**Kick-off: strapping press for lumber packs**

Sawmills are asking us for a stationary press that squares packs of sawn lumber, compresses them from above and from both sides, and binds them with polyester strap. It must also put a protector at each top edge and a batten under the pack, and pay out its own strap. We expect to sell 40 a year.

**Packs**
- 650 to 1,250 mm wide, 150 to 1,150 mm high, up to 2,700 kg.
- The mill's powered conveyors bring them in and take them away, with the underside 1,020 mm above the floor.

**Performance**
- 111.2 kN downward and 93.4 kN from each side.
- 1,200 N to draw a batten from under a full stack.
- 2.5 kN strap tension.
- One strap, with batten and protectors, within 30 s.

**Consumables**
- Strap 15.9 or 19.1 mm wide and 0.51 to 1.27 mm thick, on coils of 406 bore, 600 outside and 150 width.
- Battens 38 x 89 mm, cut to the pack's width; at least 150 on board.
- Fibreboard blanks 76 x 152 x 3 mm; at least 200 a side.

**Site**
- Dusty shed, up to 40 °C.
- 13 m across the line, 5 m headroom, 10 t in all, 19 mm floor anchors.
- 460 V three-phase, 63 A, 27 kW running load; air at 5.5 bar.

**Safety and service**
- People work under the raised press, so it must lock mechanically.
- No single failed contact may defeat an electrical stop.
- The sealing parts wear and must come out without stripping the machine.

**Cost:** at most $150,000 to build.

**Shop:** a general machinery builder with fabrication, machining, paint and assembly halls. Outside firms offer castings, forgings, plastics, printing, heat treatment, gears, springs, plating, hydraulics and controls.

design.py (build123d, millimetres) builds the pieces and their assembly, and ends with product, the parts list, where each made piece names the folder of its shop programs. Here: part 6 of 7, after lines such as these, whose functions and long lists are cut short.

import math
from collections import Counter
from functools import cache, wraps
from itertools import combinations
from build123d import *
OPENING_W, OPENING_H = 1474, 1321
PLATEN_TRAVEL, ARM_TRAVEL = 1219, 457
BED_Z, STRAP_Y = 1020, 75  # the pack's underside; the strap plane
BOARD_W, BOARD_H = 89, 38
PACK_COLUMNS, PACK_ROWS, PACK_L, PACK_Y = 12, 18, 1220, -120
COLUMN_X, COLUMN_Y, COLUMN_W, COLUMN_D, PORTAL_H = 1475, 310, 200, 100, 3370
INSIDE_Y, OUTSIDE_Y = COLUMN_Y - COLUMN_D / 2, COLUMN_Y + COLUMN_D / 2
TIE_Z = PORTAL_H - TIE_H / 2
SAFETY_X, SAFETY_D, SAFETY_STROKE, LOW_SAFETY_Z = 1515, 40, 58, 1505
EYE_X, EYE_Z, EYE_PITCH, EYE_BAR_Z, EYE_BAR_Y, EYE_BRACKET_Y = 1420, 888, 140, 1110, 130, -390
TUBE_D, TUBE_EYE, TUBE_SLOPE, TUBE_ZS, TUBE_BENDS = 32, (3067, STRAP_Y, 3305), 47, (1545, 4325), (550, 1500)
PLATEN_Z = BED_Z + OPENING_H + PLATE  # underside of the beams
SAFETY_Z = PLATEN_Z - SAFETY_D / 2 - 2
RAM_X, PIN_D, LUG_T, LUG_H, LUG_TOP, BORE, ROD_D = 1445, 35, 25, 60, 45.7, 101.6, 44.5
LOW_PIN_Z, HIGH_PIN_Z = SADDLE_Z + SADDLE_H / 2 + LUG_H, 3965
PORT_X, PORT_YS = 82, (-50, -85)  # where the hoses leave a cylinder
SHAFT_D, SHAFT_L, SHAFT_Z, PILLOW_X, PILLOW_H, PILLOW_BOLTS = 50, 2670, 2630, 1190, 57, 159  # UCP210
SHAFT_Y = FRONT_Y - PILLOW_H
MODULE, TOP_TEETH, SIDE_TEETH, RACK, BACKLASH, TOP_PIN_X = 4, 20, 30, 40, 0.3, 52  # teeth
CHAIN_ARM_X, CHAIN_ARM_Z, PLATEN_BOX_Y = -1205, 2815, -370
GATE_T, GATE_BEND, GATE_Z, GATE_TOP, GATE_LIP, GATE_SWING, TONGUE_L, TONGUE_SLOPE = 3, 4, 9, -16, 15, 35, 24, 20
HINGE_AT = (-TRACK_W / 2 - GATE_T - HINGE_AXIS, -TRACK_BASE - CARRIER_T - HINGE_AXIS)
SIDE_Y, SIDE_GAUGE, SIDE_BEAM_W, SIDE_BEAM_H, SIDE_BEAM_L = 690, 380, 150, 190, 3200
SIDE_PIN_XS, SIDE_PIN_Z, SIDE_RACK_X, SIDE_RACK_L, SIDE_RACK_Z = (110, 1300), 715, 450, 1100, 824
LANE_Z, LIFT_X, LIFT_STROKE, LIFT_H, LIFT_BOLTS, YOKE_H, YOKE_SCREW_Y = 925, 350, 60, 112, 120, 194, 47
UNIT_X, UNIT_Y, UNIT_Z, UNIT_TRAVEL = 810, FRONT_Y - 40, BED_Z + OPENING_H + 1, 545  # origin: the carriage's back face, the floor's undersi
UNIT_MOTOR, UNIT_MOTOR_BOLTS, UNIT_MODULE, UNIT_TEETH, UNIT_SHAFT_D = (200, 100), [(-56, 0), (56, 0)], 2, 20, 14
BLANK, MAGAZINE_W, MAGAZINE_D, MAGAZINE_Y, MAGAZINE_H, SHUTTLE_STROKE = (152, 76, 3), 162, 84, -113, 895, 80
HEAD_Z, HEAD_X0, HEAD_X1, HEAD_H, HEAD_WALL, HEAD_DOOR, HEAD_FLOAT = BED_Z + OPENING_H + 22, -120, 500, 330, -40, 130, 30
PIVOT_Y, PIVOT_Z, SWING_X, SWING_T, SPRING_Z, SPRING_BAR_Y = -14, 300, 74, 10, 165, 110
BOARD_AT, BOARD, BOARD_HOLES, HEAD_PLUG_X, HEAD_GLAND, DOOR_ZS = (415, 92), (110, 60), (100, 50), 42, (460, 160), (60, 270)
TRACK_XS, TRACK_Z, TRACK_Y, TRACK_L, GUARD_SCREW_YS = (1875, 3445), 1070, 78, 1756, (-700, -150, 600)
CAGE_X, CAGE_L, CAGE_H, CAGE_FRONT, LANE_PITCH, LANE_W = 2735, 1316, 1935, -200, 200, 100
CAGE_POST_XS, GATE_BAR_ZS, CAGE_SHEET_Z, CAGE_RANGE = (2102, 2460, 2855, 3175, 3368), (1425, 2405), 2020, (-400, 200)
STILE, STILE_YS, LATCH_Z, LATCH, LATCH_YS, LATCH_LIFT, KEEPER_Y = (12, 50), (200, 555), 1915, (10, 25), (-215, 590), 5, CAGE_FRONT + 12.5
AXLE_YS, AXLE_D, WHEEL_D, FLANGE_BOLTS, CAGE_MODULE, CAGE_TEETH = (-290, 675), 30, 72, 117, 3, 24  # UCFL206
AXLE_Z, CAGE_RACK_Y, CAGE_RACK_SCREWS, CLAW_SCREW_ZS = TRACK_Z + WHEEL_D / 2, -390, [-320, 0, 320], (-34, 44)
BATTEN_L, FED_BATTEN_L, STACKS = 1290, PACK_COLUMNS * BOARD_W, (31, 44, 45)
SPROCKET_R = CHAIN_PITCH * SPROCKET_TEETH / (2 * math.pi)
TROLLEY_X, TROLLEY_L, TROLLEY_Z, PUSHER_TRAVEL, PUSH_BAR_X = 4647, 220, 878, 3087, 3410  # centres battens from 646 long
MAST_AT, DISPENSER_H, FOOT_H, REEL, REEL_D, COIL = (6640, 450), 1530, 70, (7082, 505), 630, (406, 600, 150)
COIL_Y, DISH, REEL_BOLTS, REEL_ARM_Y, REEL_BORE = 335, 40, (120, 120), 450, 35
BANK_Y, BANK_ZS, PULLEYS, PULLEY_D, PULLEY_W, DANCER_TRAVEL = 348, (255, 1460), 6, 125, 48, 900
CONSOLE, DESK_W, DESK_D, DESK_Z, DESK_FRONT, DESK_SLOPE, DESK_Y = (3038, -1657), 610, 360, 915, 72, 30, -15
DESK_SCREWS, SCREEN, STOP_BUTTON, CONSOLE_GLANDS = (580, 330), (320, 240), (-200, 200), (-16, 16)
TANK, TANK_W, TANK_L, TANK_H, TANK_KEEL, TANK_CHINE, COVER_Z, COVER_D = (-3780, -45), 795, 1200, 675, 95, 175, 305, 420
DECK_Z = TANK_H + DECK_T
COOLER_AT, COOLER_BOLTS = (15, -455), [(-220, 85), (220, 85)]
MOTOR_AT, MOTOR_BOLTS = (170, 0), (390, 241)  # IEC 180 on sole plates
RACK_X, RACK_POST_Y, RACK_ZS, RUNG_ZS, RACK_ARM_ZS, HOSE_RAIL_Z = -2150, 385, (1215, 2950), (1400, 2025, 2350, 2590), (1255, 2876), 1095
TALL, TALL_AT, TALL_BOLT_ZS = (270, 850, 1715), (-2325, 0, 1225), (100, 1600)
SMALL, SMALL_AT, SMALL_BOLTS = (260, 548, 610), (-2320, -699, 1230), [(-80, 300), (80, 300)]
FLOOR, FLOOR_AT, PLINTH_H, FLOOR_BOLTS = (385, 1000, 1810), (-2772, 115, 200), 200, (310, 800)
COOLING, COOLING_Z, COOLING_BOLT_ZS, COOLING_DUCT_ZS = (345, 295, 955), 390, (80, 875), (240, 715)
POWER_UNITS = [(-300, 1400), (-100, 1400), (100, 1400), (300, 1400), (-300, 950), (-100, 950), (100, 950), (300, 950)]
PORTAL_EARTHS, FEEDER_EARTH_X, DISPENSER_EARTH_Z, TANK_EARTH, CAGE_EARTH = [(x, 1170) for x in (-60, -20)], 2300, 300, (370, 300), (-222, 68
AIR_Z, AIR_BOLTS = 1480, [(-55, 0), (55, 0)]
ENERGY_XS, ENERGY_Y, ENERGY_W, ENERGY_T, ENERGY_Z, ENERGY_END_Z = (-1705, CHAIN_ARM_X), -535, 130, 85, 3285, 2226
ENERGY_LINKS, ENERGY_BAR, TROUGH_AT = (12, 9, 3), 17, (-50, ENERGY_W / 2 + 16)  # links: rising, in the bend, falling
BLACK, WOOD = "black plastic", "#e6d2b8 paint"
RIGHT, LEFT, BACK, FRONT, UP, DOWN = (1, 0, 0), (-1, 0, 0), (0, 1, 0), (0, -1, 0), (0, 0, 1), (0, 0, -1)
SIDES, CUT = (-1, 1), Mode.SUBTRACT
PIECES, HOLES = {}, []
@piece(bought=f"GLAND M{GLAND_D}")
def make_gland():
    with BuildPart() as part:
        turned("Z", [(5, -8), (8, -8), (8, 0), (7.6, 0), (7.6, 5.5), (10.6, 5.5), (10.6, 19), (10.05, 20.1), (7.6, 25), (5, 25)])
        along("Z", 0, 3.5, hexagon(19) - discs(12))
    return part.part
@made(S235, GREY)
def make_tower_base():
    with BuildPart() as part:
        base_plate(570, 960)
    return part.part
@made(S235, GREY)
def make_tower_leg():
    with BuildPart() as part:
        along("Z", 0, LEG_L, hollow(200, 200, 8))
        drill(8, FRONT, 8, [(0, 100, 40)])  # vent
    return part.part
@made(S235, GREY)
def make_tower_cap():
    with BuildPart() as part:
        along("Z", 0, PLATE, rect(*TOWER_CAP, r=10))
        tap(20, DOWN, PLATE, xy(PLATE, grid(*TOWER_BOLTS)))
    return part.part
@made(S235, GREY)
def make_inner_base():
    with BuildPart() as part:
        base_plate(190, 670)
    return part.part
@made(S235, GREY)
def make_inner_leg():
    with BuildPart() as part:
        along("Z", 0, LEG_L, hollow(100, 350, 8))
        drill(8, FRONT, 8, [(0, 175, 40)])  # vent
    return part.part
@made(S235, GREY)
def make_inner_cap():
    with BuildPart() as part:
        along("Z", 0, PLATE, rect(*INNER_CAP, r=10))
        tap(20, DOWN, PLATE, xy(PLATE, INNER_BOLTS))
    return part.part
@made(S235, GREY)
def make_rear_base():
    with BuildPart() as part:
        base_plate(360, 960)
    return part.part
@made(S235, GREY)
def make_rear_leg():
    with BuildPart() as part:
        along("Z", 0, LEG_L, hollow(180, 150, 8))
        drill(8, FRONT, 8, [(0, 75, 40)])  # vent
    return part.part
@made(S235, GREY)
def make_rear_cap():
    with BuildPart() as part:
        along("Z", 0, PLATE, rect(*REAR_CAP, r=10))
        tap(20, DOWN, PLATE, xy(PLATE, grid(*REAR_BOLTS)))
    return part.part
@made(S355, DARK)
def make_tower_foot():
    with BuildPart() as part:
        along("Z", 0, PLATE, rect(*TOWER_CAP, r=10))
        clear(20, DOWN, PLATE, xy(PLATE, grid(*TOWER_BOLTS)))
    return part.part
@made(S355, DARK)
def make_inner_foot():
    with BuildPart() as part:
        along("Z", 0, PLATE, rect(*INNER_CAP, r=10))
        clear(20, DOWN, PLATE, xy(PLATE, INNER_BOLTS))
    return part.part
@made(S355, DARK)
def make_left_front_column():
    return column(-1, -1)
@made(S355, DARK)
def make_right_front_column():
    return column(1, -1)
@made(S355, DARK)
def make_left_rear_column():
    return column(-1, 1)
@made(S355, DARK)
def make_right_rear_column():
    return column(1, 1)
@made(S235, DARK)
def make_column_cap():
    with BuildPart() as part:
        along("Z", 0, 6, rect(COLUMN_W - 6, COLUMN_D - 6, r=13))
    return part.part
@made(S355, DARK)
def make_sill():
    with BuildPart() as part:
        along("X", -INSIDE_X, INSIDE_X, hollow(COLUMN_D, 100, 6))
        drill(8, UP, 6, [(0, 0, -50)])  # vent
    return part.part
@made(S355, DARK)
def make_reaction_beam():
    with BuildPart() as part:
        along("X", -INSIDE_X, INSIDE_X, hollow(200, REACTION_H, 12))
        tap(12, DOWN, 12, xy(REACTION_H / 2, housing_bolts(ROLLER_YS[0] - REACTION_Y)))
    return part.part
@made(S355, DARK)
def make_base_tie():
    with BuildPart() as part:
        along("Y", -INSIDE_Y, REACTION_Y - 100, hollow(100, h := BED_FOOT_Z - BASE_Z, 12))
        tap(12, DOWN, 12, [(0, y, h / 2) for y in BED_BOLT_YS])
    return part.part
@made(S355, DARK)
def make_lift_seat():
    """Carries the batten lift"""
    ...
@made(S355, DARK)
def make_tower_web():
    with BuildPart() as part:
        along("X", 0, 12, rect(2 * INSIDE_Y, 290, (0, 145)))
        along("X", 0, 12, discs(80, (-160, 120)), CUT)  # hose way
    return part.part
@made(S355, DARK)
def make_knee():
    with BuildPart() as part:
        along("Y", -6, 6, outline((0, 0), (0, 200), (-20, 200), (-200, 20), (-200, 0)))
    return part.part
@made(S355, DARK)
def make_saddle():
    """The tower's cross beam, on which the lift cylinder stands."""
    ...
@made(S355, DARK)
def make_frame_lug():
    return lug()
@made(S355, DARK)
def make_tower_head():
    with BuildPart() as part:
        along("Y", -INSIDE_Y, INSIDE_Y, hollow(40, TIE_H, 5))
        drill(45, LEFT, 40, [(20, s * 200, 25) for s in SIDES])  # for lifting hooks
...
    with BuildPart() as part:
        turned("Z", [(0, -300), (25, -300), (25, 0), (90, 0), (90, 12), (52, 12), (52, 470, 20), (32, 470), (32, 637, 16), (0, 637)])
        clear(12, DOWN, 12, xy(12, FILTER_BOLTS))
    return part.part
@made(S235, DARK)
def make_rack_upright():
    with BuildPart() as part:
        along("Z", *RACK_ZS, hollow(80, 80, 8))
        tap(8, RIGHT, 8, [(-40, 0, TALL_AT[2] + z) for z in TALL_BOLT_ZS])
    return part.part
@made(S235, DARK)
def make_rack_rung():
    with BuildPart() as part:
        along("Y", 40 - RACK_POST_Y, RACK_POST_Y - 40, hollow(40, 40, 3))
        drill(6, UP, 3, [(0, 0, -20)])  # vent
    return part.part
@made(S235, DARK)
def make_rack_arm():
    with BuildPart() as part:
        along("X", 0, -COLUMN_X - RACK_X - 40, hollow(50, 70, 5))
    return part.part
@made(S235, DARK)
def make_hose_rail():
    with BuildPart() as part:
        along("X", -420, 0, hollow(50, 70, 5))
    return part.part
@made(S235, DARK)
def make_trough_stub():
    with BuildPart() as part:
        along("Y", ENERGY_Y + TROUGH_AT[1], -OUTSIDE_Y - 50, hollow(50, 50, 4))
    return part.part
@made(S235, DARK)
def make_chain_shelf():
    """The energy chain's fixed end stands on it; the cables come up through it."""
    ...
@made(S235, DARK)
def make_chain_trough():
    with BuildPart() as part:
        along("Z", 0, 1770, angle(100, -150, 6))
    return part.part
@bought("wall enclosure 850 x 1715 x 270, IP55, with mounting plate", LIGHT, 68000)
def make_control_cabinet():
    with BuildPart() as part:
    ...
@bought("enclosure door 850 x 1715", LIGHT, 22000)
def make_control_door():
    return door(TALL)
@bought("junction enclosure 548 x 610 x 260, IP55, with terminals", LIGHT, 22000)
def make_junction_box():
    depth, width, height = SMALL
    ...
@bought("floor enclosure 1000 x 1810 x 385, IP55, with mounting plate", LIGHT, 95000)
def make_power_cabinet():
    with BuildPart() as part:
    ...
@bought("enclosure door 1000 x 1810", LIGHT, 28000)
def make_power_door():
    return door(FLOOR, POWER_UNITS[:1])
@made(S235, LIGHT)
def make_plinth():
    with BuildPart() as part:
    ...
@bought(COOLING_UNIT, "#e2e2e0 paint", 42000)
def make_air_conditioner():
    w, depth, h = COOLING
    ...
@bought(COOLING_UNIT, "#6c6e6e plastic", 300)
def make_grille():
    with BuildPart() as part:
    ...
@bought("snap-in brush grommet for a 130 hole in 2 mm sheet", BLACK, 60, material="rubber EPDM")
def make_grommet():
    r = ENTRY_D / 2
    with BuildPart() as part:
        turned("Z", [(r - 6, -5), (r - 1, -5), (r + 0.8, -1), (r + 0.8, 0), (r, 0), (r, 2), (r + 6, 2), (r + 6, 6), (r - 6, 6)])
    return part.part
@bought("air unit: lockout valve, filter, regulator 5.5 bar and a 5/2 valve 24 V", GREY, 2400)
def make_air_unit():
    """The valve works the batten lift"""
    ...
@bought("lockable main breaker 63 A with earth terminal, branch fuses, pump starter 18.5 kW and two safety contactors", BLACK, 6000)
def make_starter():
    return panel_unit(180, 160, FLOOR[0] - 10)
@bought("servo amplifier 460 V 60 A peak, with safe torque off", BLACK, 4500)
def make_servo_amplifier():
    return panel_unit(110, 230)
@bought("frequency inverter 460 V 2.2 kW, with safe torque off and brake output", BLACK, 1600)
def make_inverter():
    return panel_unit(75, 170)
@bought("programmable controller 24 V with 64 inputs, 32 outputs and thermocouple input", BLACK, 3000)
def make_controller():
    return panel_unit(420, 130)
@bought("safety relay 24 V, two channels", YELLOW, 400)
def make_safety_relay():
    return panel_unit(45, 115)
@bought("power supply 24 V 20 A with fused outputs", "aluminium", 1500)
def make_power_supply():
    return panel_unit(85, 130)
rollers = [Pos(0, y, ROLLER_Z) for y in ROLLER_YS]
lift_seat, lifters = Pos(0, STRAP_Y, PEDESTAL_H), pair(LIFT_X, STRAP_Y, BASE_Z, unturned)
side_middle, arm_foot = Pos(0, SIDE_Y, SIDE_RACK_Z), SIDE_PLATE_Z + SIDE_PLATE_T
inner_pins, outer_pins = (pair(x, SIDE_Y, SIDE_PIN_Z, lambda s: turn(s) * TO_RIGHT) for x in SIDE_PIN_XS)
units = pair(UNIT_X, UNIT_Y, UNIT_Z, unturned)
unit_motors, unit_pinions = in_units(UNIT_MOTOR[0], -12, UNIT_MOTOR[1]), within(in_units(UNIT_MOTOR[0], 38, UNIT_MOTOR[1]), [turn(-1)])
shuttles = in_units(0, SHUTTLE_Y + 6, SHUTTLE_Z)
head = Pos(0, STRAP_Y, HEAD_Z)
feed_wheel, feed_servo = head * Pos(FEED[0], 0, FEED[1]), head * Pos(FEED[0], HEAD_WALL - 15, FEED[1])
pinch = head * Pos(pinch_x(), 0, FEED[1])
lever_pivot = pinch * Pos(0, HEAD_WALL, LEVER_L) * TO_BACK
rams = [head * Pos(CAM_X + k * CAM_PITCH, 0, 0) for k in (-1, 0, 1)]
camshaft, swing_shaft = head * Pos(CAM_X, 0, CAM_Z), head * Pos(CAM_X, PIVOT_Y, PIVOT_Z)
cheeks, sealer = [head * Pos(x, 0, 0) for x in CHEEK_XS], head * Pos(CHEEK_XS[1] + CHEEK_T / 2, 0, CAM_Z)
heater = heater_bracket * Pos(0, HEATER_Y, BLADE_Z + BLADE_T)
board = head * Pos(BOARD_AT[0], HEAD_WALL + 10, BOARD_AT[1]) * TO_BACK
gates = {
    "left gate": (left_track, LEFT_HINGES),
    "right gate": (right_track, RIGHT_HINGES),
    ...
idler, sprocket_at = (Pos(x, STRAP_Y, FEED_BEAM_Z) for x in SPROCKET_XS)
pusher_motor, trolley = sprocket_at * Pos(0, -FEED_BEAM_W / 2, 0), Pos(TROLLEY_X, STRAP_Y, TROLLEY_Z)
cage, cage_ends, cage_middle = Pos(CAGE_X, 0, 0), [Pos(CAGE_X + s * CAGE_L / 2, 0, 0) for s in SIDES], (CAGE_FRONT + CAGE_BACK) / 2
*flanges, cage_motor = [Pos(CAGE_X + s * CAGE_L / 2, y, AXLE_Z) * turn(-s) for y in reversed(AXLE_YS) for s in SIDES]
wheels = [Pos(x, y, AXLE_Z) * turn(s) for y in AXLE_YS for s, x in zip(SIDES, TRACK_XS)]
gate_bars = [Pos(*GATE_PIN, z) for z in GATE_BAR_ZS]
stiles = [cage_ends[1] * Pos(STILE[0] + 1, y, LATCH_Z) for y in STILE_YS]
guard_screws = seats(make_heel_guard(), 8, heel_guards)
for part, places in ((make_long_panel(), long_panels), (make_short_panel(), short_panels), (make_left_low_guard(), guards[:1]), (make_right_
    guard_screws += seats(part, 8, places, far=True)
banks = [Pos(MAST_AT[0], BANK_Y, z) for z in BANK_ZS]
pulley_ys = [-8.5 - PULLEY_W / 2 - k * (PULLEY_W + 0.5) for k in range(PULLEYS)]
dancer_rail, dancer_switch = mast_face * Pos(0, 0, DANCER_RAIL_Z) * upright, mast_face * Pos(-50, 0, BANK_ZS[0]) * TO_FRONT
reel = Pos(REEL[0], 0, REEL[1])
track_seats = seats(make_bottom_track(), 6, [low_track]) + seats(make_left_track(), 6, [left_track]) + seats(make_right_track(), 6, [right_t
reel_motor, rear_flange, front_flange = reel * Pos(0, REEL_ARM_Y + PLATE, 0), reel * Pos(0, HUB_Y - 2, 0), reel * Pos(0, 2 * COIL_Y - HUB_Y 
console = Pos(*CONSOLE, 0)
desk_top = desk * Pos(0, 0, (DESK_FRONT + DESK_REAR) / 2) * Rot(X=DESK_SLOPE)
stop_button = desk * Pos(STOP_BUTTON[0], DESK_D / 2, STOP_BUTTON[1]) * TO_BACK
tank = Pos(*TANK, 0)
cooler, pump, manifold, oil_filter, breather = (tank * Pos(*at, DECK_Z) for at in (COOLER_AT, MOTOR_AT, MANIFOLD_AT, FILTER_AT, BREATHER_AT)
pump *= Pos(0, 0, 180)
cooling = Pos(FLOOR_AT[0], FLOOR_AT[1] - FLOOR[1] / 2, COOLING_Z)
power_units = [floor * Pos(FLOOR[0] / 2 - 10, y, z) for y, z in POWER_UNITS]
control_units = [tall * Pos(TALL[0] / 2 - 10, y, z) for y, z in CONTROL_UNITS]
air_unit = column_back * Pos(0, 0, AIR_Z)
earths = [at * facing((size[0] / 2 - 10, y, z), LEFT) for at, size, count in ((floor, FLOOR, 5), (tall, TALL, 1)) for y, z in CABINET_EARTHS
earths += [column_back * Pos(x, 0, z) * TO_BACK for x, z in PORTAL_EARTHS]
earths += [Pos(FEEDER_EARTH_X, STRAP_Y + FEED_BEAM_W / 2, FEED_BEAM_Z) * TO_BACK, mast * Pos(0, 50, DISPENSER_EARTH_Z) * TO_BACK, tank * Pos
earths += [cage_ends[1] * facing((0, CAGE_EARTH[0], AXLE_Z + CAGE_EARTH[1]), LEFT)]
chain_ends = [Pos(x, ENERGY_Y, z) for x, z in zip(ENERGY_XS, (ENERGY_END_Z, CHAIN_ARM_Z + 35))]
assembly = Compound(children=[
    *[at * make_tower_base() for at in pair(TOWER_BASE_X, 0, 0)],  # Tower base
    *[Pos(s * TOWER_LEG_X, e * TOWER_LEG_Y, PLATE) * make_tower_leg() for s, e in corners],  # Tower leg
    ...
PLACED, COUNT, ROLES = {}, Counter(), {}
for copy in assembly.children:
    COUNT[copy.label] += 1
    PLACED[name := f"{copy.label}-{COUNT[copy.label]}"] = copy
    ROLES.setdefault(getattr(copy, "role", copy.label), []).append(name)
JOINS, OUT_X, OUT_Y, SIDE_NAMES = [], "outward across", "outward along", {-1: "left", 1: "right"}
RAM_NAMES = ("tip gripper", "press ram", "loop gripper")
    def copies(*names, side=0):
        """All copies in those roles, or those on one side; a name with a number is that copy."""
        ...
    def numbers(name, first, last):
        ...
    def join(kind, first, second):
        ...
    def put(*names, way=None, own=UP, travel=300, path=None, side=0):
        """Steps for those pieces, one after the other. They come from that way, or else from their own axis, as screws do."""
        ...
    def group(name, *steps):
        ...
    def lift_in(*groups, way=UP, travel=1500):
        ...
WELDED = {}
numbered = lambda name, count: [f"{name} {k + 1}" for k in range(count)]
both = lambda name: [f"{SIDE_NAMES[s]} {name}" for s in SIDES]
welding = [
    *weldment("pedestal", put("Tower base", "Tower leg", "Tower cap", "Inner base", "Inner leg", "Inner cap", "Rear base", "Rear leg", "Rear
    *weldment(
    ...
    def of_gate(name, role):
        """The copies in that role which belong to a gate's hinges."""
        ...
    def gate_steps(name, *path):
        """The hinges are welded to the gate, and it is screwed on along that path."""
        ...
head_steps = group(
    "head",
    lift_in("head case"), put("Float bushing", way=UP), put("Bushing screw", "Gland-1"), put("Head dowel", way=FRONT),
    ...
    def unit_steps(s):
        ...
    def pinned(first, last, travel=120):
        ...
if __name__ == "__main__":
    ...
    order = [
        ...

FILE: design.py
        *group(
            "tracked bed",
            lift_in("bed"), put("Bottom track", way=UP), put(numbers("Track washer", 1, 7), numbers("Track screw", 1, 7)), gate_steps("bottom gate", (0, -28, 0), (0, 0, 400)), put("Track corner-1", way=FRONT), put(numbers("Corner screw", 1, 2)),
        ),
        *lift_in("tracked bed", way=UP, travel=1800), *put("Bed bolt"), *put("Funnel corner", way=FRONT, travel=600), *put(numbers("Corner screw", 3, 4)),
        *put("Batten support", way=UP), *put("Support screw"), *put("Batten guide", way=UP), *put("Batten guide screw"),
        *put("Track lip", own=LEFT), *put("V rail", way=UP, travel=2300), *put("V rail screw", travel=150), *[step for s in SIDES for step in put(["Lift barrel", "Lift rod"], way=UP, travel=110, path=[[-s * 80, 0, 0], [0, 0, 2400]], side=s)], *pinned(1, 2),
        *head_steps,
        *group(
            "fitted platen",
            lift_in("platen"), put("V roller", own=RIGHT), put("Left track", "Right track", way=DOWN), put(numbers("Track washer", 8, 12), numbers("Track screw", 8, 12)), put(numbers("Track corner", 2, 3), way=DOWN), put(numbers("Corner screw", 5, 8), travel=60),
            gate_steps("left gate", (0, -28, 0), (0, 0, -300)), gate_steps("right gate", (0, -28, 0), (0, 0, -300)),
            put("Tape switch", way=BACK), put("Platen box", way=UP), put("Box screw"),
            group("unit rail", put("Unit rail", way=UP), put("Unit block", way=OUT_X, travel=700)), lift_in("unit rail", way=FRONT), put(numbers("Rail screw", 1, 7)), put("Unit rack", way=FRONT), put("Unit rack screw"),
            lift_in("head"), put("Rod support screw"),
        ),
        *lift_in("fitted platen", travel=2500), *pinned(7, 8), *lift_in(*numbered("top tie", 2)), *put("Tie bolt"), *put("Safety pin", way=FRONT),
        *group("equalizer", put("Cross shaft", way=UP), put(["Pillow block", "Pillow insert"], way=OUT_X), put("Top pinion", way=OUT_X), put("Pinion pin", "Cross shaft set screw")),
        *lift_in("equalizer", way=FRONT), *put("Pillow bolt"),
        *[step for s in SIDES for step in group(f"{SIDE_NAMES[s]} rack", lift_in(f"rack post {(s + 3) // 2}"), put("Top rack", way=BACK, side=s), put("Top rack screw", side=s))],
        *lift_in(*both("rack"), way=FRONT), *put("Bracket bolt"), *unit_steps(-1), *unit_steps(1),
        *lift_in(*numbered("eye bar", 2), way=FRONT), *put("Eye bar screw"), *put("Photo eye", way=FRONT), *put("Photo eye screw"),
        *put("Long panel", "Short panel", way=OUT_X), *put(numbers("Guard screw", 5, 28)),
        *group("idler", put("Cross bar-3", ["Idler collar", "Idler sprocket"], way=BACK), put("Idler set screw")),
        *group("pusher drive", put(["Pusher motor", "Pusher shaft"], "Sprocket key")),
        *group("trolley", lift_in("pusher blade"), put("Trolley", way=DOWN), put("Blade pin")),
        *group("keyed axle", put("Live axle", ROLES["Axle key"][1])),
        *group(
            "wheeled cage",
            lift_in("cage"), put(["Flange bearing", "Flange insert", "Cage motor", "Cage sleeve"], own=RIGHT), put(numbers("Flange bolt", 1, 7)), put(numbers("Flange bolt", 8, 8), travel=40, path=[[0, 35, 0]]),
            put("Idle axle", way=RIGHT, travel=1700), lift_in("keyed axle", way=RIGHT, travel=1700), put(ROLES["Axle key"][0]), put("Cage pinion", way=LEFT), put("Cage wheel", way=OUT_X),
            put("Cage pinion set screw", "Wheel set screw", "Axle set screw", travel=40),
        ),
        *group(
            "feeder",
            lift_in("feeder frame"), put("Cross bar-2", way=DOWN, travel=60, path=[[-3460, 0, 0]]), lift_in("trolley", way=LEFT, travel=3460), put("Cross bar-1", way=LEFT), lift_in("idler", way=LEFT), put("Cross bar bolt"),
            put("Drive sprocket", way=DOWN, travel=20, path=[[-200, 0, 0], [0, 0, -300]]), lift_in("pusher drive", way=FRONT), put("Pusher motor bolt"), put("Sprocket set screw", travel=50, path=[[-200, 0, 0], [0, 0, -300]]), [{"put": ["Chain-1"], "in_place": "opened"}],
            put("Beam pan", way=LEFT, travel=3460), put("Pan washer", "Pan screw", travel=30, path=[[-200, 0, 0]]), put("Cage rack", way=UP), put("Cage rack screw"), lift_in(*numbered("lid", 2)),
            put("Long claw", "Short claw", own=LEFT, travel=40), lift_in("wheeled cage"), put("Claw bolt"), put(["Left low guard", "Right low guard"], way=OUT_X), put(numbers("Guard screw", 29, 34)),
            put("Batten", "Front stack", "Feeding stack", "Full stack", way=UP, travel=2000),
            lift_in("cage gate", way=RIGHT, travel=300), put(numbers("Shoulder screw", 1, 2), travel=100), put("Latch stop"), put("Latch bar", way=UP, travel=40, path=[[100, 0, 0]]), put("Shoulder screw-3"),
        ),
        *lift_in(*numbered("stand", 3)), *lift_in("feeder", way=RIGHT, travel=3500), *put("Stand bolt"),
        *lift_in("dispenser"), *put("Dancer rail", numbers("Rail screw", 8, 11), "Dancer switch", "Switch screw"), *put("Dancer block", way=UP, travel=1010, path=[[0, -100, 0]]),
        *lift_in("dancer", way=FRONT), *put("Dancer screw"), *put(*copies("Pulley"), way=FRONT), *put(numbers("End washer", 2, 3), numbers("End bolt", 2, 3)),
        *put(["Reel motor", "Reel shaft"], way=BACK), *put("Reel motor bolt", "Reel key"),
        *put("Reel hub", "Reel spindle", "Reel flange-1", "Flange screw", "Spindle nut-1", "Coil", "Reel flange-2", "Reel nut", "Spindle nut-2", way=FRONT),
        *lift_in("console"), *put(numbers("Gland", 2, 3), "Stop button"), *put("Button nut", own=DOWN, travel=30, path=[[0, 0, 200]]),
        *group("desk top", put("Desk top"), put("Touch panel", own=DOWN), put(numbers("Desk screw", 1, 4))), *lift_in("desk top"), *put(numbers("Desk screw", 5, 8)),
        *lift_in("tank"), *put("Cover gasket", "Cover spacer", "Cleanout cover", "Seal washer", way=OUT_Y), *put("Cover bolt"),
        *put("Breather", "Oil cooler", numbers("Deck bolt", 5, 4 + len(COOLER_BOLTS)), ["Pump motor", "Pump"], "Pump bolt", "Manifold", "Return filter", travel=700), *put(numbers("Deck bolt", 1, 2), travel=40, path=[[100, 0, 0], [0, 0, 600]]), *put(numbers("Deck bolt", 3, 4), travel=700),
        *put("Control cabinet", way=LEFT), *put(numbers("Cabinet screw", 1, 4)), *put("Junction box", way=FRONT), *put(numbers("Cabinet screw", 5, 6), travel=45, path=[[-400, 0, 0]]),
        *put(numbers("Grommet", 1, 2), travel=60, path=[[-400, 0, 0]]), *put(numbers("Earth lug", 6, 12), numbers("Earth screw", 6, 12), travel=200), *put("Air unit", way=BACK), *put("Air unit screw"),
        *put("Controller", "Safety relay", "Power supply", way=LEFT), *put(numbers("Mounting screw", 1, 6)), *put("Control door", way=LEFT), *put(numbers("Door screw", 1, 4)),
        *put("Plinth", "Power cabinet", way=UP), *put(numbers("Cabinet screw", 7, 10), travel=45, path=[[-400, 0, 0]]),
        *put(["Air conditioner", "Grille"], way=FRONT), *put(numbers("Cabinet screw", 11, 14), travel=45, path=[[-400, 0, 0]]),
        *put(numbers("Grommet", 3, 4), travel=60, path=[[-400, 0, 0]]), *put(numbers("Earth lug", 1, 5), numbers("Earth screw", 1, 5), travel=400),
        *put("Starter", "Servo amplifier", "Inverter", way=LEFT, travel=400), *put(numbers("Mounting screw", 7, 22), travel=400), *put("Power door", way=LEFT), *put(numbers("Door screw", 5, 8)),
        *put("Protector row", way=BACK, travel=1400), *put("Protector stack", way=UP, travel=1000), *put("Pack", way=FRONT, travel=2000),
    ]

    for pair_of in (("Roller inner ring", "Roller journal"), ("Pinion bush", "Side pinion"), ("Pinion pin", "Cross shaft"), ("Pinion pin", "Top pinion"), ("Strap inlet", "Head top"), ("Pinch stud", "Pinch lever"), ("Pinch inner ring", "Pinch stud"), ("Pinch outer ring", "Pinch wheel"), ("Cam inner ring", "Camshaft"), ("Cam outer ring", "Bearing cheek"), ("Roller pin", "Ram plunger"), ("Head dowel", "Head plate"), ("Blade pin", "Pusher blade"), ("Breather", "Breather pipe")):
        join("press", *pair_of)
    for name in gates:
        join("weld", "Hinge wing", name.capitalize())
    join("clamp", "Rod support", "Float rod")
    join("clamp", "Track lip", "Side track")
    join("snap", "Circlip", "Clevis pin")
    for cabinet in ("Control cabinet", "Power cabinet"):
        join("snap", "Grommet", cabinet)
    join("glue", "Tape switch", "Rear beam")
    for lying, under in (("Beam lid", "Front channel"), ("Beam lid", "Rear channel"), ("Front stack", "Front shoe bar"), ("Front stack", "Lane shoe"), ("Full stack", "Lane shoe")):
        join("rests", lying, under)

    # ------------------------------------------------------------ bodies and joints
    bodies = {
        "frame": [],
        "platen": WELDED["platen"] + copies(
            "Lift rod", *numbers("Clevis pin", 7, 8), *numbers("Circlip", 7, 8), "V roller", "Platen box", "Box screw", "Tape switch", "Pillow block", "Pillow bolt", "Left track", "Right track", *numbers("Track washer", 8, 12), *numbers("Track screw", 8, 12),
            *numbers("Track corner", 2, 3), *numbers("Corner screw", 5, 8), "Unit rail", *numbers("Rail screw", 1, 7), "Unit rack", "Unit rack screw", "Rod support", "Rod support screw", "Float rod", "Float spring",
        ),
        "equalizer": copies("Cross shaft", "Pinion pin", "Top pinion", "Pillow insert", "Cross shaft set screw"),
        "side pinion": copies("Side pinion", "Pinion bush"),
        "head": WELDED["head case"] + copies(
            "Head door", "Head door screw", "Strap inlet", "Inlet tube", "Float bushing", "Bushing screw", "Feed servo", "Feed servo screw", "Lever washer", "Lever pivot", "Lever bolt", "Pinch spring", "Pinch spring screw-2",
            "Guide spacer", "Strap guide", "Strap deflector", "Exit guide", "Return wall", "Exit wall", "Return cheek", "Exit cheek", "Guide screw", "Head dowel", "Gland-1",
            "Ram block", "Ram cover", "Ram block screw", "Ram spring", "Bearing cheek", "Drive cheek", "Cartridge screw", "Cam outer ring", "Sealer servo", "Sealer screw", "Swing shaft", "Swing shaft set screw",
            "Long sleeve", "Short sleeve", "Heater spring", "Anvil spring", "Spring bar", "Spring bar screw", "Board spacer", "Head board", "Board screw",
        ),
        "feed wheel": copies("Feed shaft", "Feed key", "Feed wheel", "Feed set screw"),
        "pinch lever": copies("Pinch lever", "Pinch spring screw-1", "Pinch stud", "Pinch inner ring"),
        "pinch wheel": copies("Pinch wheel", "Pinch outer ring"),
        "camshaft": copies("Camshaft", "Camshaft key", "Heater cam", "Loop cam", "Press cam", "Tip cam", "Anvil cam", "Cam spacer", "Cam inner ring", "Sealer sleeve", "Camshaft screw"),
        "tip gripper": copies("Tip gripper", "Disc stack-1", "Ram plunger-1", "Ram roller-1", "Roller pin-1"),
        "press ram": copies("Press ram", "Disc stack-2", "Ram plunger-2", "Ram roller-2", "Roller pin-2", "Cutter", "Cutter screw"),
        "loop gripper": copies("Loop gripper", "Disc stack-3", "Ram plunger-3", "Ram roller-3", "Roller pin-3"),
        "heater arm": copies("Swing arm-1", "Arm roller-1", ROLES["Arm spring screw"][0], "Heater bracket", "Bracket screw", "Heater blade", "Heater", "Heater screw"),
        "anvil arm": copies("Swing arm-2", "Arm roller-2", ROLES["Arm spring screw"][1], "Counterplate", "Counterplate screw"),
        "batten lift": copies("Lifter plate", "Lift yoke", "Yoke screw", "Batten support", "Support screw"),
        "cage": WELDED["cage"] + copies("Flange bearing", "Cage motor", "Flange bolt", "Long claw", "Short claw", "Claw bolt", "Earth lug-12", "Earth screw-12", *numbers("Shoulder screw", 1, 2), "Front stack", "Full stack"),
        "cage gate": WELDED["cage gate"] + copies("Shoulder screw-3", "Latch stop"),
        "latch": copies("Latch bar"),
        "live axle": copies("Live axle", "Axle key", "Cage pinion", "Cage pinion set screw", "Cage sleeve", "Flange insert-3", *numbers("Cage wheel", 1, 2), *numbers("Wheel set screw", 1, 2), *numbers("Axle set screw", 3, 4)),
        "idle axle": copies("Idle axle", *numbers("Flange insert", 1, 2), *numbers("Cage wheel", 3, 4), *numbers("Wheel set screw", 3, 4), *numbers("Axle set screw", 1, 2)),
        "pusher": copies("Trolley", "Pusher blade", "Blade pin", "Push bar"),
        "drive sprocket": copies("Pusher shaft", "Sprocket key", "Drive sprocket", "Sprocket set screw"),
        "idler sprocket": copies("Idler sprocket"),
        "batten": copies("Batten"),
        "feeding stack": copies("Feeding stack"),
        "dancer": copies("Dancer block", "Dancer plate", "Dancer screw", "Bank axle-1", "End washer-2", *numbers("End bolt", 2, 2)),
        "reel": copies("Reel shaft", "Reel key", "Reel hub", "Reel spindle", "Reel flange", "Flange screw", "Spindle nut", "Coil", "Reel nut"),
        "pack": copies("Pack"),
    }
    joints, stops = [], []

    def joint(kind, name, on, place, axis, travel=None, ends=(), **more):
        """Moves the body of the same name; ends are the two copies that meet at each end of its travel."""
        joints.append({"name": name, "type": kind, "on": on, "moves": name, "at": tuple(place.position), "axis": axis, **({"range": travel} if travel else {}), **more})
        stops.extend({"joint": name, "at": at, "between": between} for at, between in zip(travel or (), ends) if between)

    joint("slide", "platen", "frame", Pos(0, 0, PLATEN_Z), DOWN, (0, PLATEN_TRAVEL), [["Lift rod-1", "Lift barrel-1"]] * 2)
    joint("hinge", "equalizer", "platen", Pos(0, SHAFT_Y, SHAFT_Z), RIGHT)
    joint("hinge", "side pinion", "frame", side_middle, UP)
    for s, k in zip(SIDES, (1, 2)):
        arm, unit, pinion_of, shuttle, stack, row, pin = (f"{SIDE_NAMES[s]} {name}" for name in ("arm", "unit", "unit pinion", "shuttle", "stack", "row", "safety pin"))
        bodies[arm] = copies(*WELDED["side arm"], "Side rod", "Side block", "Side block screw", "Side rack", "Side rack bolt", "Heel guard", *numbers("Guard screw", 1, 4), *numbers("Clevis pin", 5, 6), *numbers("Circlip", 5, 6), side=s)
        bodies[unit] = copies(*WELDED["magazine"], "Unit block", "Carriage screw", "Shuttle cylinder", "Shuttle screw", "Unit motor", "Unit motor screw", side=s)
        bodies[pinion_of] = copies("Unit motor shaft", "Unit key", "Unit pinion", "Unit set screw", side=s)
        bodies[shuttle] = copies("Shuttle rod", "Blank pusher", "Blank pusher screw", side=s)
        bodies[stack], bodies[row], bodies[pin] = (copies(name, side=s) for name in ("Protector stack", "Protector row", "Safety pin"))
        joint("slide", arm, "frame", outer_pins[k - 1], (-s, 0, 0), (0, ARM_TRAVEL), [[f"Side rod-{k}", f"Side barrel-{k}"]] * 2)
        joint("slide", unit, "platen", units[k - 1], (-s, 0, 0), (0, UNIT_TRAVEL), [[f"Unit carriage-{k}", f"Unit stop-{n}"] for n in (k + 2, k)])
        joint("hinge", pinion_of, unit, unit_motors[k - 1], BACK)
        joint("slide", shuttle, unit, shuttles[k - 1], BACK, (0, SHUTTLE_STROKE), [[f"Shuttle rod-{k}", f"Shuttle cylinder-{k}"]] * 2)
        joint("slide", stack, unit, units[k - 1], UP, (0, MAGAZINE_H + 10), loose=True)
        joint("slide", row, unit, units[k - 1], BACK, (0, 1400), loose=True)
        joint("slide", pin, "frame", Pos(s * SAFETY_X, -OUTSIDE_Y, SAFETY_Z), BACK, (-COLUMN_D - 10, SAFETY_STROKE), [None, [f"Safety pin-{k}", f"{SIDE_NAMES[s].capitalize()} front column-1"]], comes_out=True)
    for k, at in enumerate(rollers):
        bodies[f"roller {k + 1}"] = copies(f"Roller-{k + 1}", *(c for name in ("Roller journal", "Roller inner ring") for c in numbers(name, 2 * k + 1, 2 * k + 2)))
        joint("hinge", f"roller {k + 1}", "frame", at, RIGHT)
    joint("slide", "head", "platen", head, RIGHT, (-HEAD_FLOAT, HEAD_FLOAT), [["Head end-1", "Platen rib-2"], ["Head end-2", "Platen rib-3"]])
    joint("hinge", "feed wheel", "head", feed_wheel, BACK)
    joint("hinge", "pinch lever", "head", lever_pivot, BACK, (0, 1), [["Pinch wheel-1", "Feed wheel-1"]])
    joint("hinge", "pinch wheel", "pinch lever", pinch, BACK)
    joint("hinge", "camshaft", "head", camshaft, RIGHT)
    for name, at in zip(RAM_NAMES, rams):
        joint("slide", name, "head", at, DOWN, (0, lift(name.split()[0])))
    joint("hinge", "heater arm", "head", swing_shaft * Pos(-SWING_X, 0, 0), RIGHT, (-swing_angle(), 0))
    joint("hinge", "anvil arm", "head", swing_shaft * Pos(SWING_X, 0, 0), RIGHT, (0, swing_angle()))
    for (name, (at, _)), on, shuts_on in zip(gates.items(), ("platen", "platen", "frame", "head", "head"), ("Left track", "Right track", "Bottom track", "Return wall", "Exit wall")):
        leaves, wings = of_gate(name, "Hinge leaf"), of_gate(name, "Hinge wing")
        bodies[name] = copies(name.capitalize(), *wings)
        bodies[on] += leaves + of_gate(name, "screws")
        joint("hinge", name, on, at * Pos(0, *HINGE_AT), LEFT if on == "platen" else RIGHT, (0, GATE_SWING), [copies(name.capitalize(), shuts_on)], holds_by=[leaves[0], wings[0]])
    joint("slide", "batten lift", "frame", lifters[0], UP, (0, LIFT_STROKE), [["Lifter plate-1", "Lifter body-1"]] * 2)
    joint("slide", "cage", "frame", cage * Pos(0, 0, TRACK_Z), BACK, CAGE_RANGE, [["Cage wheel-1", "Cage stop-1"], ["Cage wheel-3", "Cage stop-2"]])
    joint("hinge", "cage gate", "cage", gate_bars[0], UP, (0, gate_swing()), [["Gate bar-1", "Lane post-20"], ["Gate bar-1", "Cage back sheet-1"]], after={"latch": LATCH_LIFT}, holds_by=["Latch bar-1", "Latch keeper-1"])
    joint("hinge", "latch", "cage gate", stiles[0], LEFT, (0, LATCH_LIFT), [["Latch bar-1", "Latch keeper-1"], copies("Latch bar", "Latch stop")], holds_by="hand")
    joint("hinge", "live axle", "cage", wheels[0], RIGHT)
    joint("hinge", "idle axle", "cage", wheels[2], RIGHT)
    joint("slide", "pusher", "frame", trolley, LEFT, (0, PUSHER_TRAVEL), [["Trolley-1", "Cross bar-2"], ["Trolley-1", "Cross bar-1"]])
    joint("hinge", "drive sprocket", "frame", sprocket_at, BACK)
    joint("hinge", "idler sprocket", "frame", idler, BACK)
    batten_gap, batten_travel = PUSH_BAR_X - CAGE_X - BATTEN_L / 2, CAGE_X + (BATTEN_L - FED_BATTEN_L) / 2
    joint("slide", "batten", "batten lift", cage * Pos(0, STRAP_Y, LANE_Z), LEFT, (0, PUSHER_TRAVEL - batten_gap), loose=True)  # it lies on the skids until it reaches the lift
    joint("slide", "feeding stack", "cage", cage * Pos(0, STRAP_Y, LANE_Z), UP, (0, 500), loose=True)
    joint("slide", "dancer", "frame", banks[0], UP, (0, DANCER_TRAVEL), [["Dancer plate-1", f"Dancer stop-{k}"] for k in (1, 2)], holds_by="load")
    for k, name in enumerate(copies("Pulley")):
        bodies[f"pulley {k + 1}"] = [name]
        joint("hinge", f"pulley {k + 1}", "dancer" if k < PULLEYS else "frame", PLACED[name].location, BACK)
    joint("hinge", "reel", "frame", reel * Pos(0, COIL_Y, 0), BACK)
    joint("slide", "pack", "frame", Pos(0, 0, BED_Z), FRONT, (0, 1600), loose=True)

    per_degree = lambda module, teeth: math.pi * module * teeth / 360
    point = lambda place, *xyz: tuple((place * Pos(*xyz)).position)

    def coil_spring(name, kind, first, second):
        """Seated on the first body at its foot and on the second at its top."""
        return {"copy": name, "from": [first, point(PLACED[name].location, 0, 0, 0)], "to": [second, point(PLACED[name].location, 0, 0, SPRINGS[kind][2])]}

    press, squeeze = OPENING_H - PACK_ROWS * BOARD_H, (OPENING_W - PACK_COLUMNS * BOARD_W) / 2
    # ------------------------------------------------------------ strap, hoses and cables
    def cable(d, finish, *way, radius=None):
        """Runs from corner to corner and bends round them; a body's name says what carries the corners after it, and a fourth number is a corner's own radius."""
        body, stations, radii = "frame", [], []
        for item in way:
            if isinstance(item, str):
                body = item
            else:
                stations.append((body, Vector(item[:3])))
                radii.append(item[3] if len(item) > 3 else radius or 4 * d)
        runs = [b - a for (_, a), (_, b) in zip(stations, stations[1:])]
        through = [(*stations[0], runs[0])]
        for (body, corner), r, a, b in zip(stations[1:], radii[1:], runs, runs[1:]):
            reach = min(r * math.tan(math.radians(a.get_angle(b)) / 2), 0.49 * a.length, 0.49 * b.length)
            through += [(body, corner - a.normalized() * reach, a), (body, corner + b.normalized() * reach, b)]
        through.append((*stations[-1], runs[-1]))
        return {"d": d, "finish": finish, "through": [[body, [round(v, 1) for v in at], [round(v, 3) for v in to.normalized()]] for body, at, to in through]}

    def lead(d, *way):
        return cable(d, "black rubber", *way)

    def from_unit(place, depth, entry, offset=0):
        """From the lower terminals of a unit in a cabinet, down behind the door, and out through the floor."""
        x, y, z = point(place, 10 - depth, offset, -100)
        front = x - 60 if depth > 200 else x - 90
        return [(x, y, z), (front, y, z), (front, y, entry[2] + 300), (*entry[:2], entry[2] + 90), (*entry[:2], entry[2] - 110)]

    def from_power(place, depth, k, offset=0):
        """Out of the power cabinet's rear entry, and up behind it to the k-th place in the trunk under the side frame."""
        x, y = FLOOR_AT[0] + 30 + 26 * (k % 4 - 1.5), FLOOR_AT[1] + 250 + 24 * (k // 4 - 1)
        return from_unit(place, depth, (x, y, PLINTH_H), offset) + [(x, trunk(k), PLINTH_H - 110), (x, trunk(k), TRUNK_Z)]

    def from_control(place, depth, k, offset=0):
        x, y = TALL_AT[0] + 40 + 16 * (k % 3 - 1), 250 + 16 * (k // 3 - 1)
        return from_unit(place, depth, (x, y, TALL_AT[2]), offset)

    def feeder(k, depth):
        """460 V from the main switch's upper terminals to those of the k-th unit in the power cabinet."""
        switch, unit, y = power_units[0], power_units[k], 20 * k - 66
        z = 170 + 14 * k if k < 4 else -150 - 14 * k
        over = point(unit, -290, -22, z + POWER_UNITS[0][1] - POWER_UNITS[k][1])
        return [point(switch, -150, y, 100), point(switch, -290, y, 100), point(switch, -290, y, z), over, point(unit, -290, -22, 100), point(unit, 10 - depth, -22, 100)]

    def low_voltage(offset, unit, depth, y, z):
        """24 V from the power supply's upper terminals to a unit in the control cabinet."""
        return [point(control_units[2], -120, offset, 100), point(control_units[2], -175, offset, 100), point(unit, -175, y, z), point(unit, 10 - depth, y, z)]

    def up_the_trough(k):
        """The k-th place in the trough and the energy chain, and on into the platen's box."""
        y, z = ENERGY_Y + 16 * (k - 2.5), CHAIN_ARM_Z + 60 + 18 * k
        return [(ENERGY_XS[0], y, RACK_ZS[0] - 60), (ENERGY_XS[0], y, ENERGY_END_Z), *energy_loop(y), (ENERGY_XS[1], y, z), (ENERGY_XS[1], PLATEN_BOX_Y - 31, z)]

    energy_r = (ENERGY_XS[1] - ENERGY_XS[0]) / 2

    def energy_loop(y, out=0):
        """Over the bend, so far outside the chain's middle."""
        return ["platen", *[(x + s * out, y, ENERGY_Z + energy_r + out, energy_r + out) for s, x in zip(SIDES, ENERGY_XS)]]

    def energy_chain():
        """A flat link chain of 250 radius: two side bands, and two cross bars at each link."""
        (rising, bent, falling), centre = ENERGY_LINKS, Pos(sum(ENERGY_XS) / 2, ENERGY_Y, ENERGY_Z)
        pitch, deep, wide = math.pi * energy_r / bent, (ENERGY_T - ENERGY_BAR) / 2, (ENERGY_W - ENERGY_BAR) / 2
        band = lambda y, out: [point(chain_ends[0], -out, y, 0), *energy_loop(ENERGY_Y + y, out), point(chain_ends[1], out, y, 0)]
        links = [Rot(Y=180) * Pos(0, 0, pitch * (k + 0.5)) for k in range(rising)] + [Rot(Y=-180 * (k + 0.5) / bent) for k in range(bent)] + [Pos(0, 0, -pitch * (k + 0.5)) for k in range(falling)]
        carrier = lambda link: "frame" if link.position.Z < -press else "platen"
        bands = [cable(ENERGY_BAR, BLACK, *band(s * wide, deep * k / 2)) for s in SIDES for k in range(-2, 3)]
        return bands + [cable(ENERGY_BAR, BLACK, carrier(link), *[point(centre * link, energy_r + e * deep, s * wide, 0) for s in SIDES]) for link in links for e in SIDES]

    def from_box(k):
        """From the platen's box round the gusset, and down behind the tray."""
        z, y = CHAIN_ARM_Z + 60 + 20 * k, -190 + 18 * k
        return ["platen", (CHAIN_ARM_X + 105, PLATEN_BOX_Y, z), (-940, PLATEN_BOX_Y, z), (-940, -280, z), (-900, y, z), (-760, y, 2700)]

    TRUNK_Z, trunk = 570, lambda k: 635 + 11 * k
    EARTH = "#a8c030 plastic"
    strap, groove = "#6fae8c plastic", PULLEY_D / 2 + 3
    on_slope = lambda z, y=STRAP_Y: (TUBE_EYE[0] + (TUBE_EYE[2] - z) / math.tan(math.radians(TUBE_SLOPE)), y, z)
    tube_end = (MAST_AT[0] - 150, STRAP_Y, TUBE_ZS[0])
    tube = [(0, STRAP_Y, TUBE_ZS[1]), "frame", on_slope(TUBE_ZS[1]), (*on_slope(TUBE_ZS[0]), TUBE_BENDS[1]), tube_end]
    loops = [(MAST_AT[0] + x, BANK_Y + y, z) for y in pulley_ys for x, z in ((groove, BANK_ZS[1] + groove), (-groove, BANK_ZS[1] + groove), (-groove, BANK_ZS[0] - groove), (groove, BANK_ZS[0] - groove))]
    loops = [item for k, at in enumerate(loops[1:-3]) for item in ("dancer" if at[2] < BANK_ZS[0] else "frame", at)]
    behind_tube = lambda k, x, y, z, *bend: (x - 6 - 2 * k, y + 21 + 9 * k, z, *bend)
    along_tube = lambda k: [(2900, 170 + 10 * k, TIE_Z + 20), (TUBE_EYE[0] + 10, 170 + 10 * k, TIE_Z + 20), *[behind_tube(k, *at) for at in (on_slope(TUBE_EYE[2] - 150), *tube[-2:])], (MAST_AT[0] - 120, 520 + 10 * k, tube_end[2]), (MAST_AT[0], 520 + 10 * k, 1400)]
    over_portal = lambda k: [(-2100, 450, 1150), (-1600, 450 + 12 * k, 1150), (-1600, 425 + 12 * k, 1400), (-1600, 425 + 12 * k, TIE_Z), (-1400, 380 + 12 * k, TIE_Z), (1620, 380 + 12 * k, TIE_Z), (1620, 170 + 12 * k, TIE_Z)]
    to_console = lambda k: [(-2285, 620 - 10 * k, 1100), (-2285, 620 - 10 * k, TRUNK_Z - 30), (1700, 620 - 10 * k, TRUNK_Z - 30), (1760, 200, TRUNK_Z - 30), (1800, 200 - 10 * k, 18), (2880, -1310, 30), *[point(console, CONSOLE_GLANDS[k], y, z) for y, z in ((260, 60), (0, 60), (0, DESK_Z + 50))]]
    manifold_port = lambda k: [point(manifold, 30 * (k % 4 - 1.5), 190, 90 + 60 * (k // 4)), point(manifold, 30 * (k % 4 - 1.5), 700 + 25 * (k // 4), 90 + 60 * (k // 4)), point(manifold, 30 * (k % 4 - 1.5), 700 + 25 * (k // 4), -200), (-3000, 640 + 22 * (k % 4), TRUNK_Z - 50 - 25 * (k // 4))]
    on_tank = lambda *corners: [point(tank, x, y, DECK_Z + z) for x, y, z in corners]
    from_air = lambda k: [point(air_unit, 12 * k - 30, 65, z) for z in (-90, -150 - 12 * k)] + [(-1640 - 12 * k, 425, AIR_Z - 150 - 12 * k), (-1640 - 12 * k, 425, 700), (-1640 - 12 * k, 590, TRUNK_Z)]
    to_lifter = lambda s, n: [(s * 250 - 12 * n, 590, TRUNK_Z), (s * 250 - 12 * n, -50, TRUNK_Z), (s * 250 - 12 * n, -50, 630 + 60 * n), (s * 250 - 12 * n, 40, 630 + 60 * n), (s * (LIFT_X - 39), 40, 630 + 60 * n)]
    from_stud = lambda k, out=60: [point(earths[k], 0, 0, z) for z in (7.6, out)]
    from_portal = lambda k: from_stud(6 + k, 70 + 10 * k) + [(-1620, 430 + 10 * k, 1170)]
    down_from_floor = lambda x: [(FLOOR_AT[0] + 30 + x, FLOOR_AT[1] - 215, z) for z in (PLINTH_H + 150, 60)]
    earth_z = TRUNK_Z - 11
    earth_trunk = lambda k, x, lane: from_stud(k, 130) + down_from_floor(x) + [(FLOOR_AT[0] + 30 + x, trunk(lane), z) for z in (60, earth_z)]
    hose_z = lambda k: TRUNK_Z - 50 - 25 * (k // 4)

    # Rails: 460 V 63 A from the main switch to pump starter, servo amplifiers, inverters, air conditioner and power supply; 24 V 20 A from the power supply.
    # Earth: from the main switch's terminal to a stud on each cabinet, the portal, the feeder, the cage, the dispenser and the tank; motors by the earth core of their cables.
    # Pump and cooler fan: starter. Feed and sealer servos, with encoders and brake: an amplifier each, by hybrid cables through the energy chain.
    # Unit, cage, pusher and reel motors, with encoders and brakes: an inverter each. Amplifiers and inverters: a bus from the controller.
    # Valves: controller outputs; those of the two dump valves are fed through the safety relay, one by each channel. Heater: head board, from a controller output.
    # Stop button and tape switch: two channels of the safety relay, which opens the contactors and takes the torque off amplifiers and inverters.
    # Oil: tank, pump, manifold, two hoses to each cylinder; back through cooler and filter.
    # Air at 5.5 bar from the air unit: two hoses to each batten lifter, and one through the energy chain to the valves in the platen's box, with a twin hose on to each shuttle.
    cables = [
        cable(TUBE_D, "white plastic", "head", point(head, 0, 0, HEAD_H + 52), *tube, radius=TUBE_BENDS[0]),
        cable(16, strap, (REEL[0] + 237, COIL_Y, REEL[1] + 184), (MAST_AT[0] + 30, BANK_Y + pulley_ys[0], BANK_ZS[1] + groove), *loops, tube_end, radius=groove),
        *[cable(22, "white plastic", "platen", (x + s * 150, -272, 2680), (x, -272, 2680), (x, -272, 2772), (x + s * 130, -272, 2772), radius=45) for s, x in zip(SIDES, (-195, 100))],
        lead(28, (-3150, 1000, 15), (FLOOR_AT[0] + 30, 640, 15), (FLOOR_AT[0] + 30, FLOOR_AT[1] - 250, 15), *reversed(from_unit(power_units[0], 160, (FLOOR_AT[0] + 30, FLOOR_AT[1] - 250, PLINTH_H), -50)[:-1])),
        *[lead(12, *feeder(k, 230)) for k in (1, 2)],
        *[lead(9, *feeder(k, 170)) for k in range(3, len(POWER_UNITS))],
        lead(8, *[point(power_units[0], x, -74, -100) for x in (-150, -230)], *[point(cooling, FLOOR[0] / 2 - 240, y, COOLING_DUCT_ZS[1]) for y in (FLOOR[1] / 2 + POWER_UNITS[0][0] - 74, 0)]),
        lead(6, *low_voltage(15, control_units[0], 130, 180, -100)),
        lead(6, *low_voltage(-15, control_units[1], 115, 0, 100)),
        lead(6, point(control_units[1], -105, -10, 100), point(control_units[1], -175, -10, 100), point(control_units[0], -175, -190, -100), point(control_units[0], -120, -190, -100)),
        lead(22, *from_power(power_units[0], 160, 0)[:-1], (-3330, trunk(0), 90), (-3330, 300, 1100), (TANK[0] + MOTOR_AT[0], 300, 1100), point(pump, 0, 90, 235)),
        lead(9, *from_power(power_units[0], 160, 1, 40)[:-1], (-3300, trunk(1), 70), (-3345, -330, 70), (-3345, -330, 950), point(cooler, 65, 128, 267.5)),
        *[lead(12, *from_power(power_units[k], depth, k + 1), (-1690 - 14 * k, trunk(k + 1), TRUNK_Z), (-1690 - 14 * k, -440, TRUNK_Z + 60), (-1690 - 14 * k, ENERGY_Y, 900), *up_the_trough(k - 1)) for k, depth in ((1, 230), (2, 230), (3, 170), (4, 170))],
        lead(10, *from_power(power_units[5], 170, 6), (1700, trunk(6), TRUNK_Z), (1800, 600, TRUNK_Z), (2700, 600, TRUNK_Z), (2700, -480, TRUNK_Z), (2700, -480, 800), (2700, -700, 800), (2700, -700, 930), "cage", (3100, -400, 930), (3100, -345, 1290), point(cage_motor, 196, 55, 184)),
        lead(10, *from_power(power_units[6], 170, 7), (1700, trunk(7), TRUNK_Z), (1800, 615, TRUNK_Z), (3250, 615, TRUNK_Z), (3550, 75, TRUNK_Z), (4480, 75, TRUNK_Z + 60), (4480, -132, TRUNK_Z + 60), (4480, -132, 995), point(pusher_motor, -115, -112, 210)),
        lead(10, *from_power(power_units[7], 170, 8), (-2100, trunk(8), TRUNK_Z), *over_portal(0), *along_tube(0), (MAST_AT[0], 520, 680), (REEL[0], 660, 680), point(reel_motor, 0, 190, 100)),
        lead(10, *from_power(power_units[0], 160, 9, 70), (-2285, trunk(9), TRUNK_Z), (-2285, trunk(9), 1050), *reversed(from_control(control_units[2], 130, 0))),
        lead(8, *from_control(control_units[1], 115, 1, 10), (-2340, 700, 1050), (-2340, trunk(10), TRUNK_Z), *reversed(from_power(power_units[0], 160, 10, -20))),
        lead(6, *from_control(control_units[1], 115, 2, -10), *to_console(0), point(stop_button, 0, 0, -90), point(stop_button, 0, 0, -30)),
        lead(8, *from_control(control_units[0], 130, 3, 100), *to_console(1), point(desk_top, 0, 60, -45)),
        lead(14, *from_control(control_units[0], 130, 4, 50), (-2285, -600, 1115), (-2285, -600, SMALL_AT[2])),
        lead(8, *from_control(control_units[0], 130, 5, -50), (-2400, 680, 1050), (-3900, 680, 1050), point(manifold, 0, 174, 400)),
        lead(6, *from_control(control_units[0], 130, 6, -100), *over_portal(1), *along_tube(1), (MAST_AT[0] - 60, 520, 400), (MAST_AT[0] - 115, 520, 350), (MAST_AT[0] - 115, 380, BANK_ZS[0]), point(dancer_switch, -13, 0, 20)),
        lead(14, (-2240, -600, SMALL_AT[2]), (-2240, -600, 1150), *up_the_trough(4)),
        lead(6, (-2240, -500, SMALL_AT[2]), (-2240, -500, 1030), (-EYE_X, -380, 1030), (-EYE_X, -380, EYE_Z + 87.5)),
        lead(6, (-2270, -500, SMALL_AT[2]), (-2270, -500, 1010), (-1700, -440, 640), (-1300, -380, 640), (EYE_X, -380, 640), (EYE_X, -380, EYE_Z - 87.5)),
        lead(12, *from_box(0), (200, -190, 2700), "head", (220, -85, 2725), point(feed_servo, 90, -105, 260)),
        lead(12, *from_box(1), (300, -172, 2700), "head", point(sealer, 31, -240, 125), point(sealer, 31, -240, 34)),
        lead(8, *from_box(2), (250, -154, 2690), "head", (475, -110, 2640), point(head, 460, -150, 160), point(head, 460, -5, 160), point(board, HEAD_PLUG_X, -10, 38), point(board, HEAD_PLUG_X, 0, 14)),
        lead(8, *from_control(control_units[1], 115, 7), (-2310, -560, 1100), (-2310, -560, SMALL_AT[2])),
        lead(8, *from_control(control_units[2], 130, 8, 25), (-2340, -560, 1085), (-2340, -560, SMALL_AT[2])),
        lead(6, *from_control(control_units[0], 130, 9, 150), (-2370, 700, 1050), (-2370, trunk(11), TRUNK_Z), *reversed(from_power(power_units[1], 230, 11, 30))),

        lead(6, *from_control(control_units[0], 130, 10, -150), (-2100, 480, 1130), (-1660, 480, 1130), (-1660, 410, AIR_Z + 70), point(air_unit, -40, 50, 70)),
        lead(6, (-2210, -470, SMALL_AT[2]), (-2210, -470, 990), (-1610, -120, 990), (-1610, -120, 1158), (-RAM_X, -120, 1158), (-RAM_X, -120, LOW_PIN_Z + 73), (-RAM_X, -64, LOW_PIN_Z + 73)),
        cable(8, EARTH, point(power_units[0], -150, -62, -100), point(power_units[0], -260, -62, -100), *reversed(from_stud(0, 260))),
        cable(8, EARTH, *from_stud(0, 130), *down_from_floor(0), (-2740, 660, 60), (-3360, 660, 60), (-3360, 255, 60), (-3360, 255, DECK_Z + 80), *reversed(from_stud(10, 80))),
        cable(8, EARTH, *from_stud(1, 130), *down_from_floor(25), (-2715, 660, 60), (-2715, 660, TRUNK_Z + 20), (-1720, 660, TRUNK_Z + 20), (-1720, 430, 1170), *reversed(from_portal(0)[:2])),
        cable(8, EARTH, *from_stud(5, 85), (TALL_AT[0] + 40, -250, TALL_AT[2] + 150), (TALL_AT[0] + 40, -250, 1170), (-1750, 440, 1170), *reversed(from_portal(1)[:2])),
        cable(8, EARTH, *earth_trunk(2, 12, 7), (1700, trunk(7), earth_z), (1800, 575, earth_z), (FEEDER_EARTH_X, 230, earth_z), *reversed(from_stud(8))),
        cable(8, EARTH, *earth_trunk(3, -12, 8), (-2100, trunk(8), earth_z), *over_portal(2), *along_tube(2), *reversed(from_stud(9, 40))),
        cable(
            8, EARTH, *earth_trunk(4, -25, 6), (1700, trunk(6), earth_z), (1800, 588, earth_z), (2712, 588, earth_z), (2712, -480, earth_z), (2712, -480, 800), (2712, -700, 800), (2712, -700, 930),
            "cage", (3112, -400, 930), (3112, -345, AXLE_Z + CAGE_EARTH[1]), *reversed(from_stud(11, 280)),
        ),
        cable(10, "blue plastic", (-3150, 1030, 5), (-2900, 790, 5), (-2900, 790, TRUNK_Z), (-1760, 790, TRUNK_Z), (-1760, 440, 700), (-1760, 440, AIR_Z + 30), point(air_unit, -40, 60, 30)),
        cable(8, BLACK, point(air_unit, -40, 60, -30), (-1680, 440, AIR_Z - 30), (-1680, 440, 1155), *up_the_trough(5)),
        *[cable(8, "blue plastic", *from_air(2 * k + n), *to_lifter(s, n)) for k, s in enumerate(SIDES) for n in range(2)],
        lead(28, *on_tank((85, 465, 180), (-60, 465, 180), (-230, 465, 260), (-230, 300, 260))),
        lead(32, *on_tank((-190, -80, 150), (-190, -395, 150))),
        lead(32, *on_tank((-270, -395, 420), (-270, -292.5, 420))),
        lead(4, "head", point(board, -HEAD_PLUG_X, 0, 14), point(head, 370, 120, 82), point(head, 240, 122, 40), "heater arm", point(heater, 8, 9, 5)),
        lead(6, *from_box(3), (-700, 318, 2700), (-1040, 318, 2700), (-1040, 309, PLATEN_Z + 40), (-1000, 309, PLATEN_Z + 40)),
    ]
    for s, bend, k in zip(SIDES, (-195, 100), (0, 1)):
        feed = from_box(4 + k)[:3] + [(-900, -272 + 14 * s, 2680), (bend + s * 160, -272, 2680)] if s < 0 else from_box(4 + k) + [(-400, -200, 2715), (480, -215, 2715), (500, -215, 2830), (480, -280, 2830), (400, -272, 2680), (bend + 160, -272, 2680)]
        cables.append(lead(8, *feed, (bend, -272, 2680), (bend, -272, 2772), f"{SIDE_NAMES[s]} unit", (s * 700, -272, 2772), (s * 920, -400, 2772), point(unit_motors[k], 0, -83, 330), point(unit_motors[k], 0, -83, 225)))
        beside = ["platen", *[(x, y - 7, z) for x, y, z in [*feed[1:], (bend, -272, 2680), (bend, -272, 2772)]]]
        cables.append(cable(6, BLACK, *beside, f"{SIDE_NAMES[s]} unit", (s * 700, -279, 2772), (s * 935, -415, 2740), (s * 935, -415, 2600), (s * 935, -385, 2540), (s * 935, -385, 2225), (s * 935, -165, 2225), (s * UNIT_X, -165, 2225), (s * UNIT_X, -165, 2297), point(shuttles[k], 0, 115, 0)))
        for n, (y, z) in enumerate(zip(PORT_YS, (73, PLATEN_TRAVEL + 143))):
            h, x = 2 * k + n, s * (RAM_X + PORT_X)
            lane = 640 + 22 * h
            cables.append(lead(22, *manifold_port(h), (s * 1690, lane, hose_z(h)), (s * 1690, 460, 635), (x + s * 70, s * y - 20, 635), (x, s * y - 40 * (s > 0), 720), (x, s * y, 980), (x, s * y, LOW_PIN_Z + z - 15)))
        for n, (y, z) in enumerate(zip(PORT_YS, (73, ARM_TRAVEL + 143))):
            h, x = 4 + 2 * k + n, s * (SIDE_PIN_XS[0] + z - 15)
            cables.append(lead(22, *manifold_port(h), (x - s * 80, 640 + 22 * (h - 4), hose_z(h)), (x - s * 80, SIDE_Y + s * y, SIDE_PIN_Z - PORT_X), (x, SIDE_Y + s * y, SIDE_PIN_Z - PORT_X)))


    product = {
        "name": "Lumber bundle strapping press",
        "yearly": 40,

        "pieces": PIECES,
        "bodies": bodies,
        "joins": JOINS,
        "joints": joints,
        "stops": stops,
        "couples": [
            {"follows": "equalizer", "drive": "platen", "ratio": -1 / per_degree(MODULE, TOP_TEETH), "between": ["Top pinion-1", "Top rack-1"]},
            {"follows": "side pinion", "drive": "left arm", "ratio": 1 / per_degree(MODULE, SIDE_TEETH), "between": ["Side pinion-1", "Side rack-1"]},
            {"follows": "right arm", "drive": "side pinion", "ratio": per_degree(MODULE, SIDE_TEETH), "between": ["Side rack-2", "Side pinion-1"]},
            *[{"follows": f"{SIDE_NAMES[s]} unit pinion", "drive": f"{SIDE_NAMES[s]} unit", "ratio": -s / per_degree(UNIT_MODULE, UNIT_TEETH), "between": [f"Unit pinion-{k}", f"Unit rack-{k}"]} for s, k in zip(SIDES, (1, 2))],
            {"follows": "pinch wheel", "drive": "feed wheel", "between": ["Pinch wheel-1", "Feed wheel-1"], "friction": True},
            {"follows": "live axle", "drive": "cage", "ratio": -1 / per_degree(CAGE_MODULE, CAGE_TEETH), "between": ["Cage pinion-1", "Cage rack-1"]},
            {"follows": "drive sprocket", "drive": "pusher", "ratio": -math.degrees(1 / SPROCKET_R), "between": ["Drive sprocket-1", "Pusher blade-1"], "belt": "Chain-1"},
            {"follows": "idler sprocket", "drive": "drive sprocket", "between": ["Idler sprocket-1", "Drive sprocket-1"], "belt": "Chain-1"},
        ],
        "followers": [
            *[{"joint": name, "between": [f"Ram roller-{k + 1}", f"{name.split()[0].capitalize()} cam-1"], "toward": -1} for k, name in enumerate(RAM_NAMES)],
            {"joint": "heater arm", "between": ["Arm roller-1", "Heater cam-1"], "toward": -1},
            {"joint": "anvil arm", "between": ["Arm roller-2", "Anvil cam-1"], "toward": -1},
        ],
        "springs": [
            *[coil_spring(name, "float", "head", "platen") for name in copies("Float spring")],
            *[coil_spring(name, "ram", "head", body) for name, body in zip(copies("Ram spring"), RAM_NAMES)],
            coil_spring("Pinch spring-1", "pinch", "pinch lever", "head"),
            coil_spring("Heater spring-1", "heater", "heater arm", "head"),
            coil_spring("Anvil spring-1", "swing", "anvil arm", "head"),
        ],
        "bends": [[lip, f"Track corner-{2 + k // 2}"] for k, lip in enumerate(copies("Track lip"))],
        "cables": cables + energy_chain(),
